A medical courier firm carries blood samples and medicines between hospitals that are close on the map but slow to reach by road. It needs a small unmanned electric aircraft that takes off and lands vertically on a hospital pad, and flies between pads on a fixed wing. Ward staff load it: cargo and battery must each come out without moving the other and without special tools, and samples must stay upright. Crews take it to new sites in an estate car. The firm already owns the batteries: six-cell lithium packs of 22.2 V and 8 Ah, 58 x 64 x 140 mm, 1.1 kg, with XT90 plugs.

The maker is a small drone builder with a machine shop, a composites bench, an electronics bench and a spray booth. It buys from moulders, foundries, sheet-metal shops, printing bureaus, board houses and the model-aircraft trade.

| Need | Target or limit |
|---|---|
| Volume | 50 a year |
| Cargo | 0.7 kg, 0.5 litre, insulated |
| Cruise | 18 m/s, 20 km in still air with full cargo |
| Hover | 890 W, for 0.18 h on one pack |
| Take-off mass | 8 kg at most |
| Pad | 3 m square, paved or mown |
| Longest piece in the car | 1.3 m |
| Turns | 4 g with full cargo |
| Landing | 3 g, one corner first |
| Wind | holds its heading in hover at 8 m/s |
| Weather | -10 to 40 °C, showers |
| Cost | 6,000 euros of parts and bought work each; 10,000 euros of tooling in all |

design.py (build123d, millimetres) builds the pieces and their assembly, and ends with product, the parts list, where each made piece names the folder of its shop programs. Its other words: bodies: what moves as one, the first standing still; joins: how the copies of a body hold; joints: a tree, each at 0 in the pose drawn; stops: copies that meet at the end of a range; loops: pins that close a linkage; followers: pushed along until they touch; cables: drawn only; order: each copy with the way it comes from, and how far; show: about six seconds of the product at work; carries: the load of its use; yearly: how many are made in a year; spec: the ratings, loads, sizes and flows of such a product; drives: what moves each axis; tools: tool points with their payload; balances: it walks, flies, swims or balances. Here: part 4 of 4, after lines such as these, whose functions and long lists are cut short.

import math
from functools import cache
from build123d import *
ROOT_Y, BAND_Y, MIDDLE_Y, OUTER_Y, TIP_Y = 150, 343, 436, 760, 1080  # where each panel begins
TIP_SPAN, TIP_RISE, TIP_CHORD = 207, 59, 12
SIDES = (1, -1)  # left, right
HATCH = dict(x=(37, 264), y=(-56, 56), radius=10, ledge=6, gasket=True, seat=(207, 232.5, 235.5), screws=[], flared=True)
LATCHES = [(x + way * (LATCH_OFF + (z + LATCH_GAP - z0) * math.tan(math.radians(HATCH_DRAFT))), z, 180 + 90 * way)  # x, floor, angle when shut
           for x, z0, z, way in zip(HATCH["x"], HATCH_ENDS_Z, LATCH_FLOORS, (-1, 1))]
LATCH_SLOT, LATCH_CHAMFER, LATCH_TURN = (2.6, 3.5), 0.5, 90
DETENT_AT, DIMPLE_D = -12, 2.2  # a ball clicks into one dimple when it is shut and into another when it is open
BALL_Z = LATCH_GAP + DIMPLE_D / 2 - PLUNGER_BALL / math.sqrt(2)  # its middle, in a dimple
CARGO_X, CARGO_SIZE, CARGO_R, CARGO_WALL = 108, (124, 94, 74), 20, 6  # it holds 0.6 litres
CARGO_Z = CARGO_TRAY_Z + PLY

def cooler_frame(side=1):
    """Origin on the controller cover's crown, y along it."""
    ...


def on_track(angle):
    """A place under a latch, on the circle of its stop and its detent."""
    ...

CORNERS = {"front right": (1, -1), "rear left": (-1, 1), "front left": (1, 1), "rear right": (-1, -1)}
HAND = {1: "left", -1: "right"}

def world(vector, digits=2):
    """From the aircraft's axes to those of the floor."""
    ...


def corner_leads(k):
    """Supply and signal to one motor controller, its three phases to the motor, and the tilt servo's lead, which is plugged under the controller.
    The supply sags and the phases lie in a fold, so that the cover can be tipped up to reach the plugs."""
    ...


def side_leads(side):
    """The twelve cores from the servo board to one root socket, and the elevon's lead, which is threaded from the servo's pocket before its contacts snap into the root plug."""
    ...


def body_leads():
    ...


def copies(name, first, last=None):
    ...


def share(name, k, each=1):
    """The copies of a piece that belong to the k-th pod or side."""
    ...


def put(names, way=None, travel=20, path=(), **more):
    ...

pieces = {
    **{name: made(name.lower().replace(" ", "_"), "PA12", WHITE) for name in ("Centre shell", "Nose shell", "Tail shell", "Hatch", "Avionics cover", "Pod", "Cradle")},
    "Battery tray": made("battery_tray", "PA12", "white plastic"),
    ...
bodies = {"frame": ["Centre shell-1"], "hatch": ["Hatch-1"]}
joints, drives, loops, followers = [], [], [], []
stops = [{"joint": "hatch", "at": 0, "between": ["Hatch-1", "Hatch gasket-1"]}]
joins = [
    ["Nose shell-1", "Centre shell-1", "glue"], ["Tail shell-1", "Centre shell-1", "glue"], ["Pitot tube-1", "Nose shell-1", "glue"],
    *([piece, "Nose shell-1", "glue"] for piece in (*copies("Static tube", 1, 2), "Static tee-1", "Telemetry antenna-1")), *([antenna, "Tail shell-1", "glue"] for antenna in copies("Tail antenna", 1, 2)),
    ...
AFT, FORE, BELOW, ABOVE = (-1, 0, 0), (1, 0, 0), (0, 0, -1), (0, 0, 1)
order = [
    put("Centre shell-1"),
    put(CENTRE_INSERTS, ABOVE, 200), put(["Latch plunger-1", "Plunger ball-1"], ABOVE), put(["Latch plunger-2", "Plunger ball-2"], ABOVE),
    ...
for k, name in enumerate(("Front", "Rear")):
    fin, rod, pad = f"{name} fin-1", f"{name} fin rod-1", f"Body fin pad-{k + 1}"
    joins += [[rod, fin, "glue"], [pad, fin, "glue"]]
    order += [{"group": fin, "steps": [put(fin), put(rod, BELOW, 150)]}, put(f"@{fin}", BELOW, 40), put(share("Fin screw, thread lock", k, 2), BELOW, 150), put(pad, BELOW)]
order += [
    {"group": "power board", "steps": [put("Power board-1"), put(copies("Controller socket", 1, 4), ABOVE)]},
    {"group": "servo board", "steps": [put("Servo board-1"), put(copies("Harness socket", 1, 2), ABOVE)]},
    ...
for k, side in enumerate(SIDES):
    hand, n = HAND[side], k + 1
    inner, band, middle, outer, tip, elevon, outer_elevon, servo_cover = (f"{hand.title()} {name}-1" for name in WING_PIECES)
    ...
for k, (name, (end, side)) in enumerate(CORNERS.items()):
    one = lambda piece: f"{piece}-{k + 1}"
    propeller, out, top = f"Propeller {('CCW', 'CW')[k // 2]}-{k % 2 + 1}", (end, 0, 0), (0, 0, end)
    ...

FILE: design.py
for k, side in enumerate(SIDES):
    hand, n, cooler = HAND[side], k + 1, Plane(cooler_frame(side))
    up = cooler.z_dir
    order += [
        {"group": f"{hand} boom", "steps": [
            put(f"Saddle-{n}"), put(f"Saddle fin rod-{n}", BELOW, 110), put(f"Saddle fin pad-{n}", BELOW), put(f"Boom-{n}", AFT, 450),
            put(f"@front {hand} pod", FORE, 90), put(f"@rear {hand} pod", AFT, 90),
            put(share("Crush sleeve", k, 6), (0, -1, 0), 30), put(share("Cross bolt", k, 6), (0, -1, 0), 35), put(share("Lock nut", k, 6), (0, 1, 0))]},
        put(f"@{hand} boom", BELOW, 30), put(share("Saddle screw, thread lock", k, 4), BELOW, 30),
        put(share("Tilt servo plug", k, 2), path=[[0, 5 * side, 0], [0, 0, 50]]),
        {"group": f"{hand} controllers", "steps": [put(f"Controller cover-{n}"), put(share("Motor controller", k, 2), -up), put(share("Motor plug", k, 2), cooler.y_dir * side)]},
        put(f"@{hand} controllers", up, 40), put(share("Cover screw, nylon patch", 1 + k, 2), up),
    ]

for k, (name, (end, _)) in enumerate(CORNERS.items()):
    order += [put(names, (0, 0, end)) for names in (bodies[f"{name} rotor"][1], f"Clamp plate-{k + 1}", share("Clamp screw, thread lock", k, 2))]

for n, (name, (x, z, turn)) in enumerate(zip(("rear latch", "front latch"), LATCHES), 1):
    detent, ball_at = f"{name} detent", (Location((x, 0, z), turn) * Pos(*on_track(DETENT_AT), BALL_Z)).position
    bodies[name], bodies[detent] = [f"Latch-{n}"], [f"Plunger ball-{n}"]
    joints += [
        {"name": name, "type": "hinge", "on": "frame", "moves": name, "at": world((x, 0, z)), "axis": [0, 0, 1], "range": [0, LATCH_TURN], "holds_by": [f"Latch wave washer-{n}", f"Latch-{n}"]},
        {"name": detent, "type": "slide", "on": "frame", "moves": detent, "at": world(ball_at), "axis": [0, 0, 1], "range": [-0.7, 0.2]},
    ]
    stops += [{"joint": name, "at": angle, "between": [f"Latch-{n}", "Centre shell-1"]} for angle in (0, LATCH_TURN)]
    followers.append({"joint": detent, "between": [f"Plunger ball-{n}", f"Latch-{n}"], "toward": 1})
joints.append({"name": "hatch", "type": "slide", "on": "frame", "moves": "hatch", "at": world((sum(HATCH["x"]) / 2, 0, HATCH["seat"][1])), "axis": [0, 0, 1], "range": [0, 80], "comes_out": True,
               "after": {"rear latch": LATCH_TURN, "front latch": LATCH_TURN}, "holds_by": "hand"})  # a lid that only its recess guides

order += [
    put("Battery-1", ABOVE, 170), put("Battery strap-1", in_place="threaded"), put("Battery plug-1", ABOVE, 70),
    {"group": "cargo", "steps": [put("Cargo box-1"), put("Cargo lid-1", ABOVE), put("Cargo loop-1", ABOVE, 60)]},
    put("@cargo", ABOVE, 150), put("Cargo strap-1", in_place="threaded"), put("Hatch gasket-1", ABOVE, 70),
    put("Hatch-1", ABOVE, 70), *(put(copies(name, 1, 2), ABOVE) for name in ("Latch wave washer", "Latch", "Latch bush", "Latch screw, thread lock")),
]


def turn_latches(angle):
    return {"move": {"rear latch": angle, "front latch": angle}, "seconds": 0.3}


def flight(seconds, turns, tilt=None, elevons=None):
    move = {f"{name} rotor": 360 * turns * (1 if k < 2 else -1) for k, name in enumerate(CORNERS)}
    move |= {f"{name} tilt": tilt for name in CORNERS if tilt is not None}
    move |= {f"{hand} elevon servo": angle for hand, angle in zip(HAND.values(), elevons or ())}
    return {"move": move, "seconds": seconds, "steady": True}


product = {
    "name": "VTOL tilt-rotor fixed-wing delivery drone",
    "yearly": 50,
    "pieces": pieces,
    "bodies": bodies,
    "joins": joins,
    "joints": joints,
    "stops": stops,
    "followers": followers,
    "loops": loops,
    "drives": drives,
    "tools": [{"on": "Cargo box-1", "at": world((CARGO_X, 0, CARGO_Z + CARGO_WALL)), "payload_kg": 0.7}],
    "carries": [{"on": ["Cargo box-1"], "newtons": 28}],  # the cargo in a 4 g turn
    "balances": True,
    # 22.2 V: battery, XT90 disconnect, 10 AWG to the power board's shunts; 40 A in a loaded hover, 15 A in cruise, 88 A for seconds at full thrust.
    #   The pack's protection is the main fuse; the board fuses the servo regulator with 10 A and its own converter with 2 A.
    #   Four XT60 outlets and 14 AWG pairs feed the 40 A controllers through the root connectors; each drives its motor by an MR30 plug and three thin-walled 16 AWG phases.
    #   The controller's limit of 22 A holds a motor at 5300 rpm and 29 N; in a loaded hover a front one takes 15.6 A, 12.7 A rms a contact.
    # 6 V, 15 A: servo regulator, between two XT30 plugs, to the servo board, which fuses each tilt servo (3 A stalled) with 4 A and each elevon servo (1 A) with 2 A.
    #   One Micro-Fit plug a side carries these three leads and a signal to each controller to the root connector.
    # 5 V, 2 A: the power board's converter to the autopilot, with current and voltage sense. The autopilot sends ten pulse outputs
    #   to the servo board, and feeds and reads satellite receiver, control receiver, beacon, telemetry radio, air data sensor and landing camera.
    # Stop: the arming button and the remote's stop command cut all four motor outputs; pulling the XT90 cuts everything.
    "cables": [*(cable for k in range(4) for cable in corner_leads(k)), *(cable for side in SIDES for cable in side_leads(side)), *body_leads()],
    "order": order,
    "show": [
        turn_latches(LATCH_TURN), *({"move": {"hatch": lift}, "seconds": 0.5} for lift in (70, 0)), turn_latches(0),
        flight(0.9, 2), flight(1.5, 6, tilt=90), flight(0.4, 7, elevons=(20, 20)), flight(0.4, 8, elevons=(20, -20)), flight(0.4, 9, elevons=(-20, 20)), flight(1.4, 13, tilt=0, elevons=(0, 0))],
    # Cables, glue and paint, about 0.4 kg, are in no piece's mass; with them and the cargo, power and currents are worked for 7.1 kg
    "spec": {"size": [2 * (TIP_Y + TIP_SPAN), None, None], "grams": 6000, "volts": 22.2, "watts": 890, "run_hours": 0.18, "use": "outdoor",
             "loads": [{"on": f"Motor stator-{k + 1}", "newtons": 29, "way": [0, 0, 1]} for k in range(2)]},  # full thrust of a front and a rear rotor
}
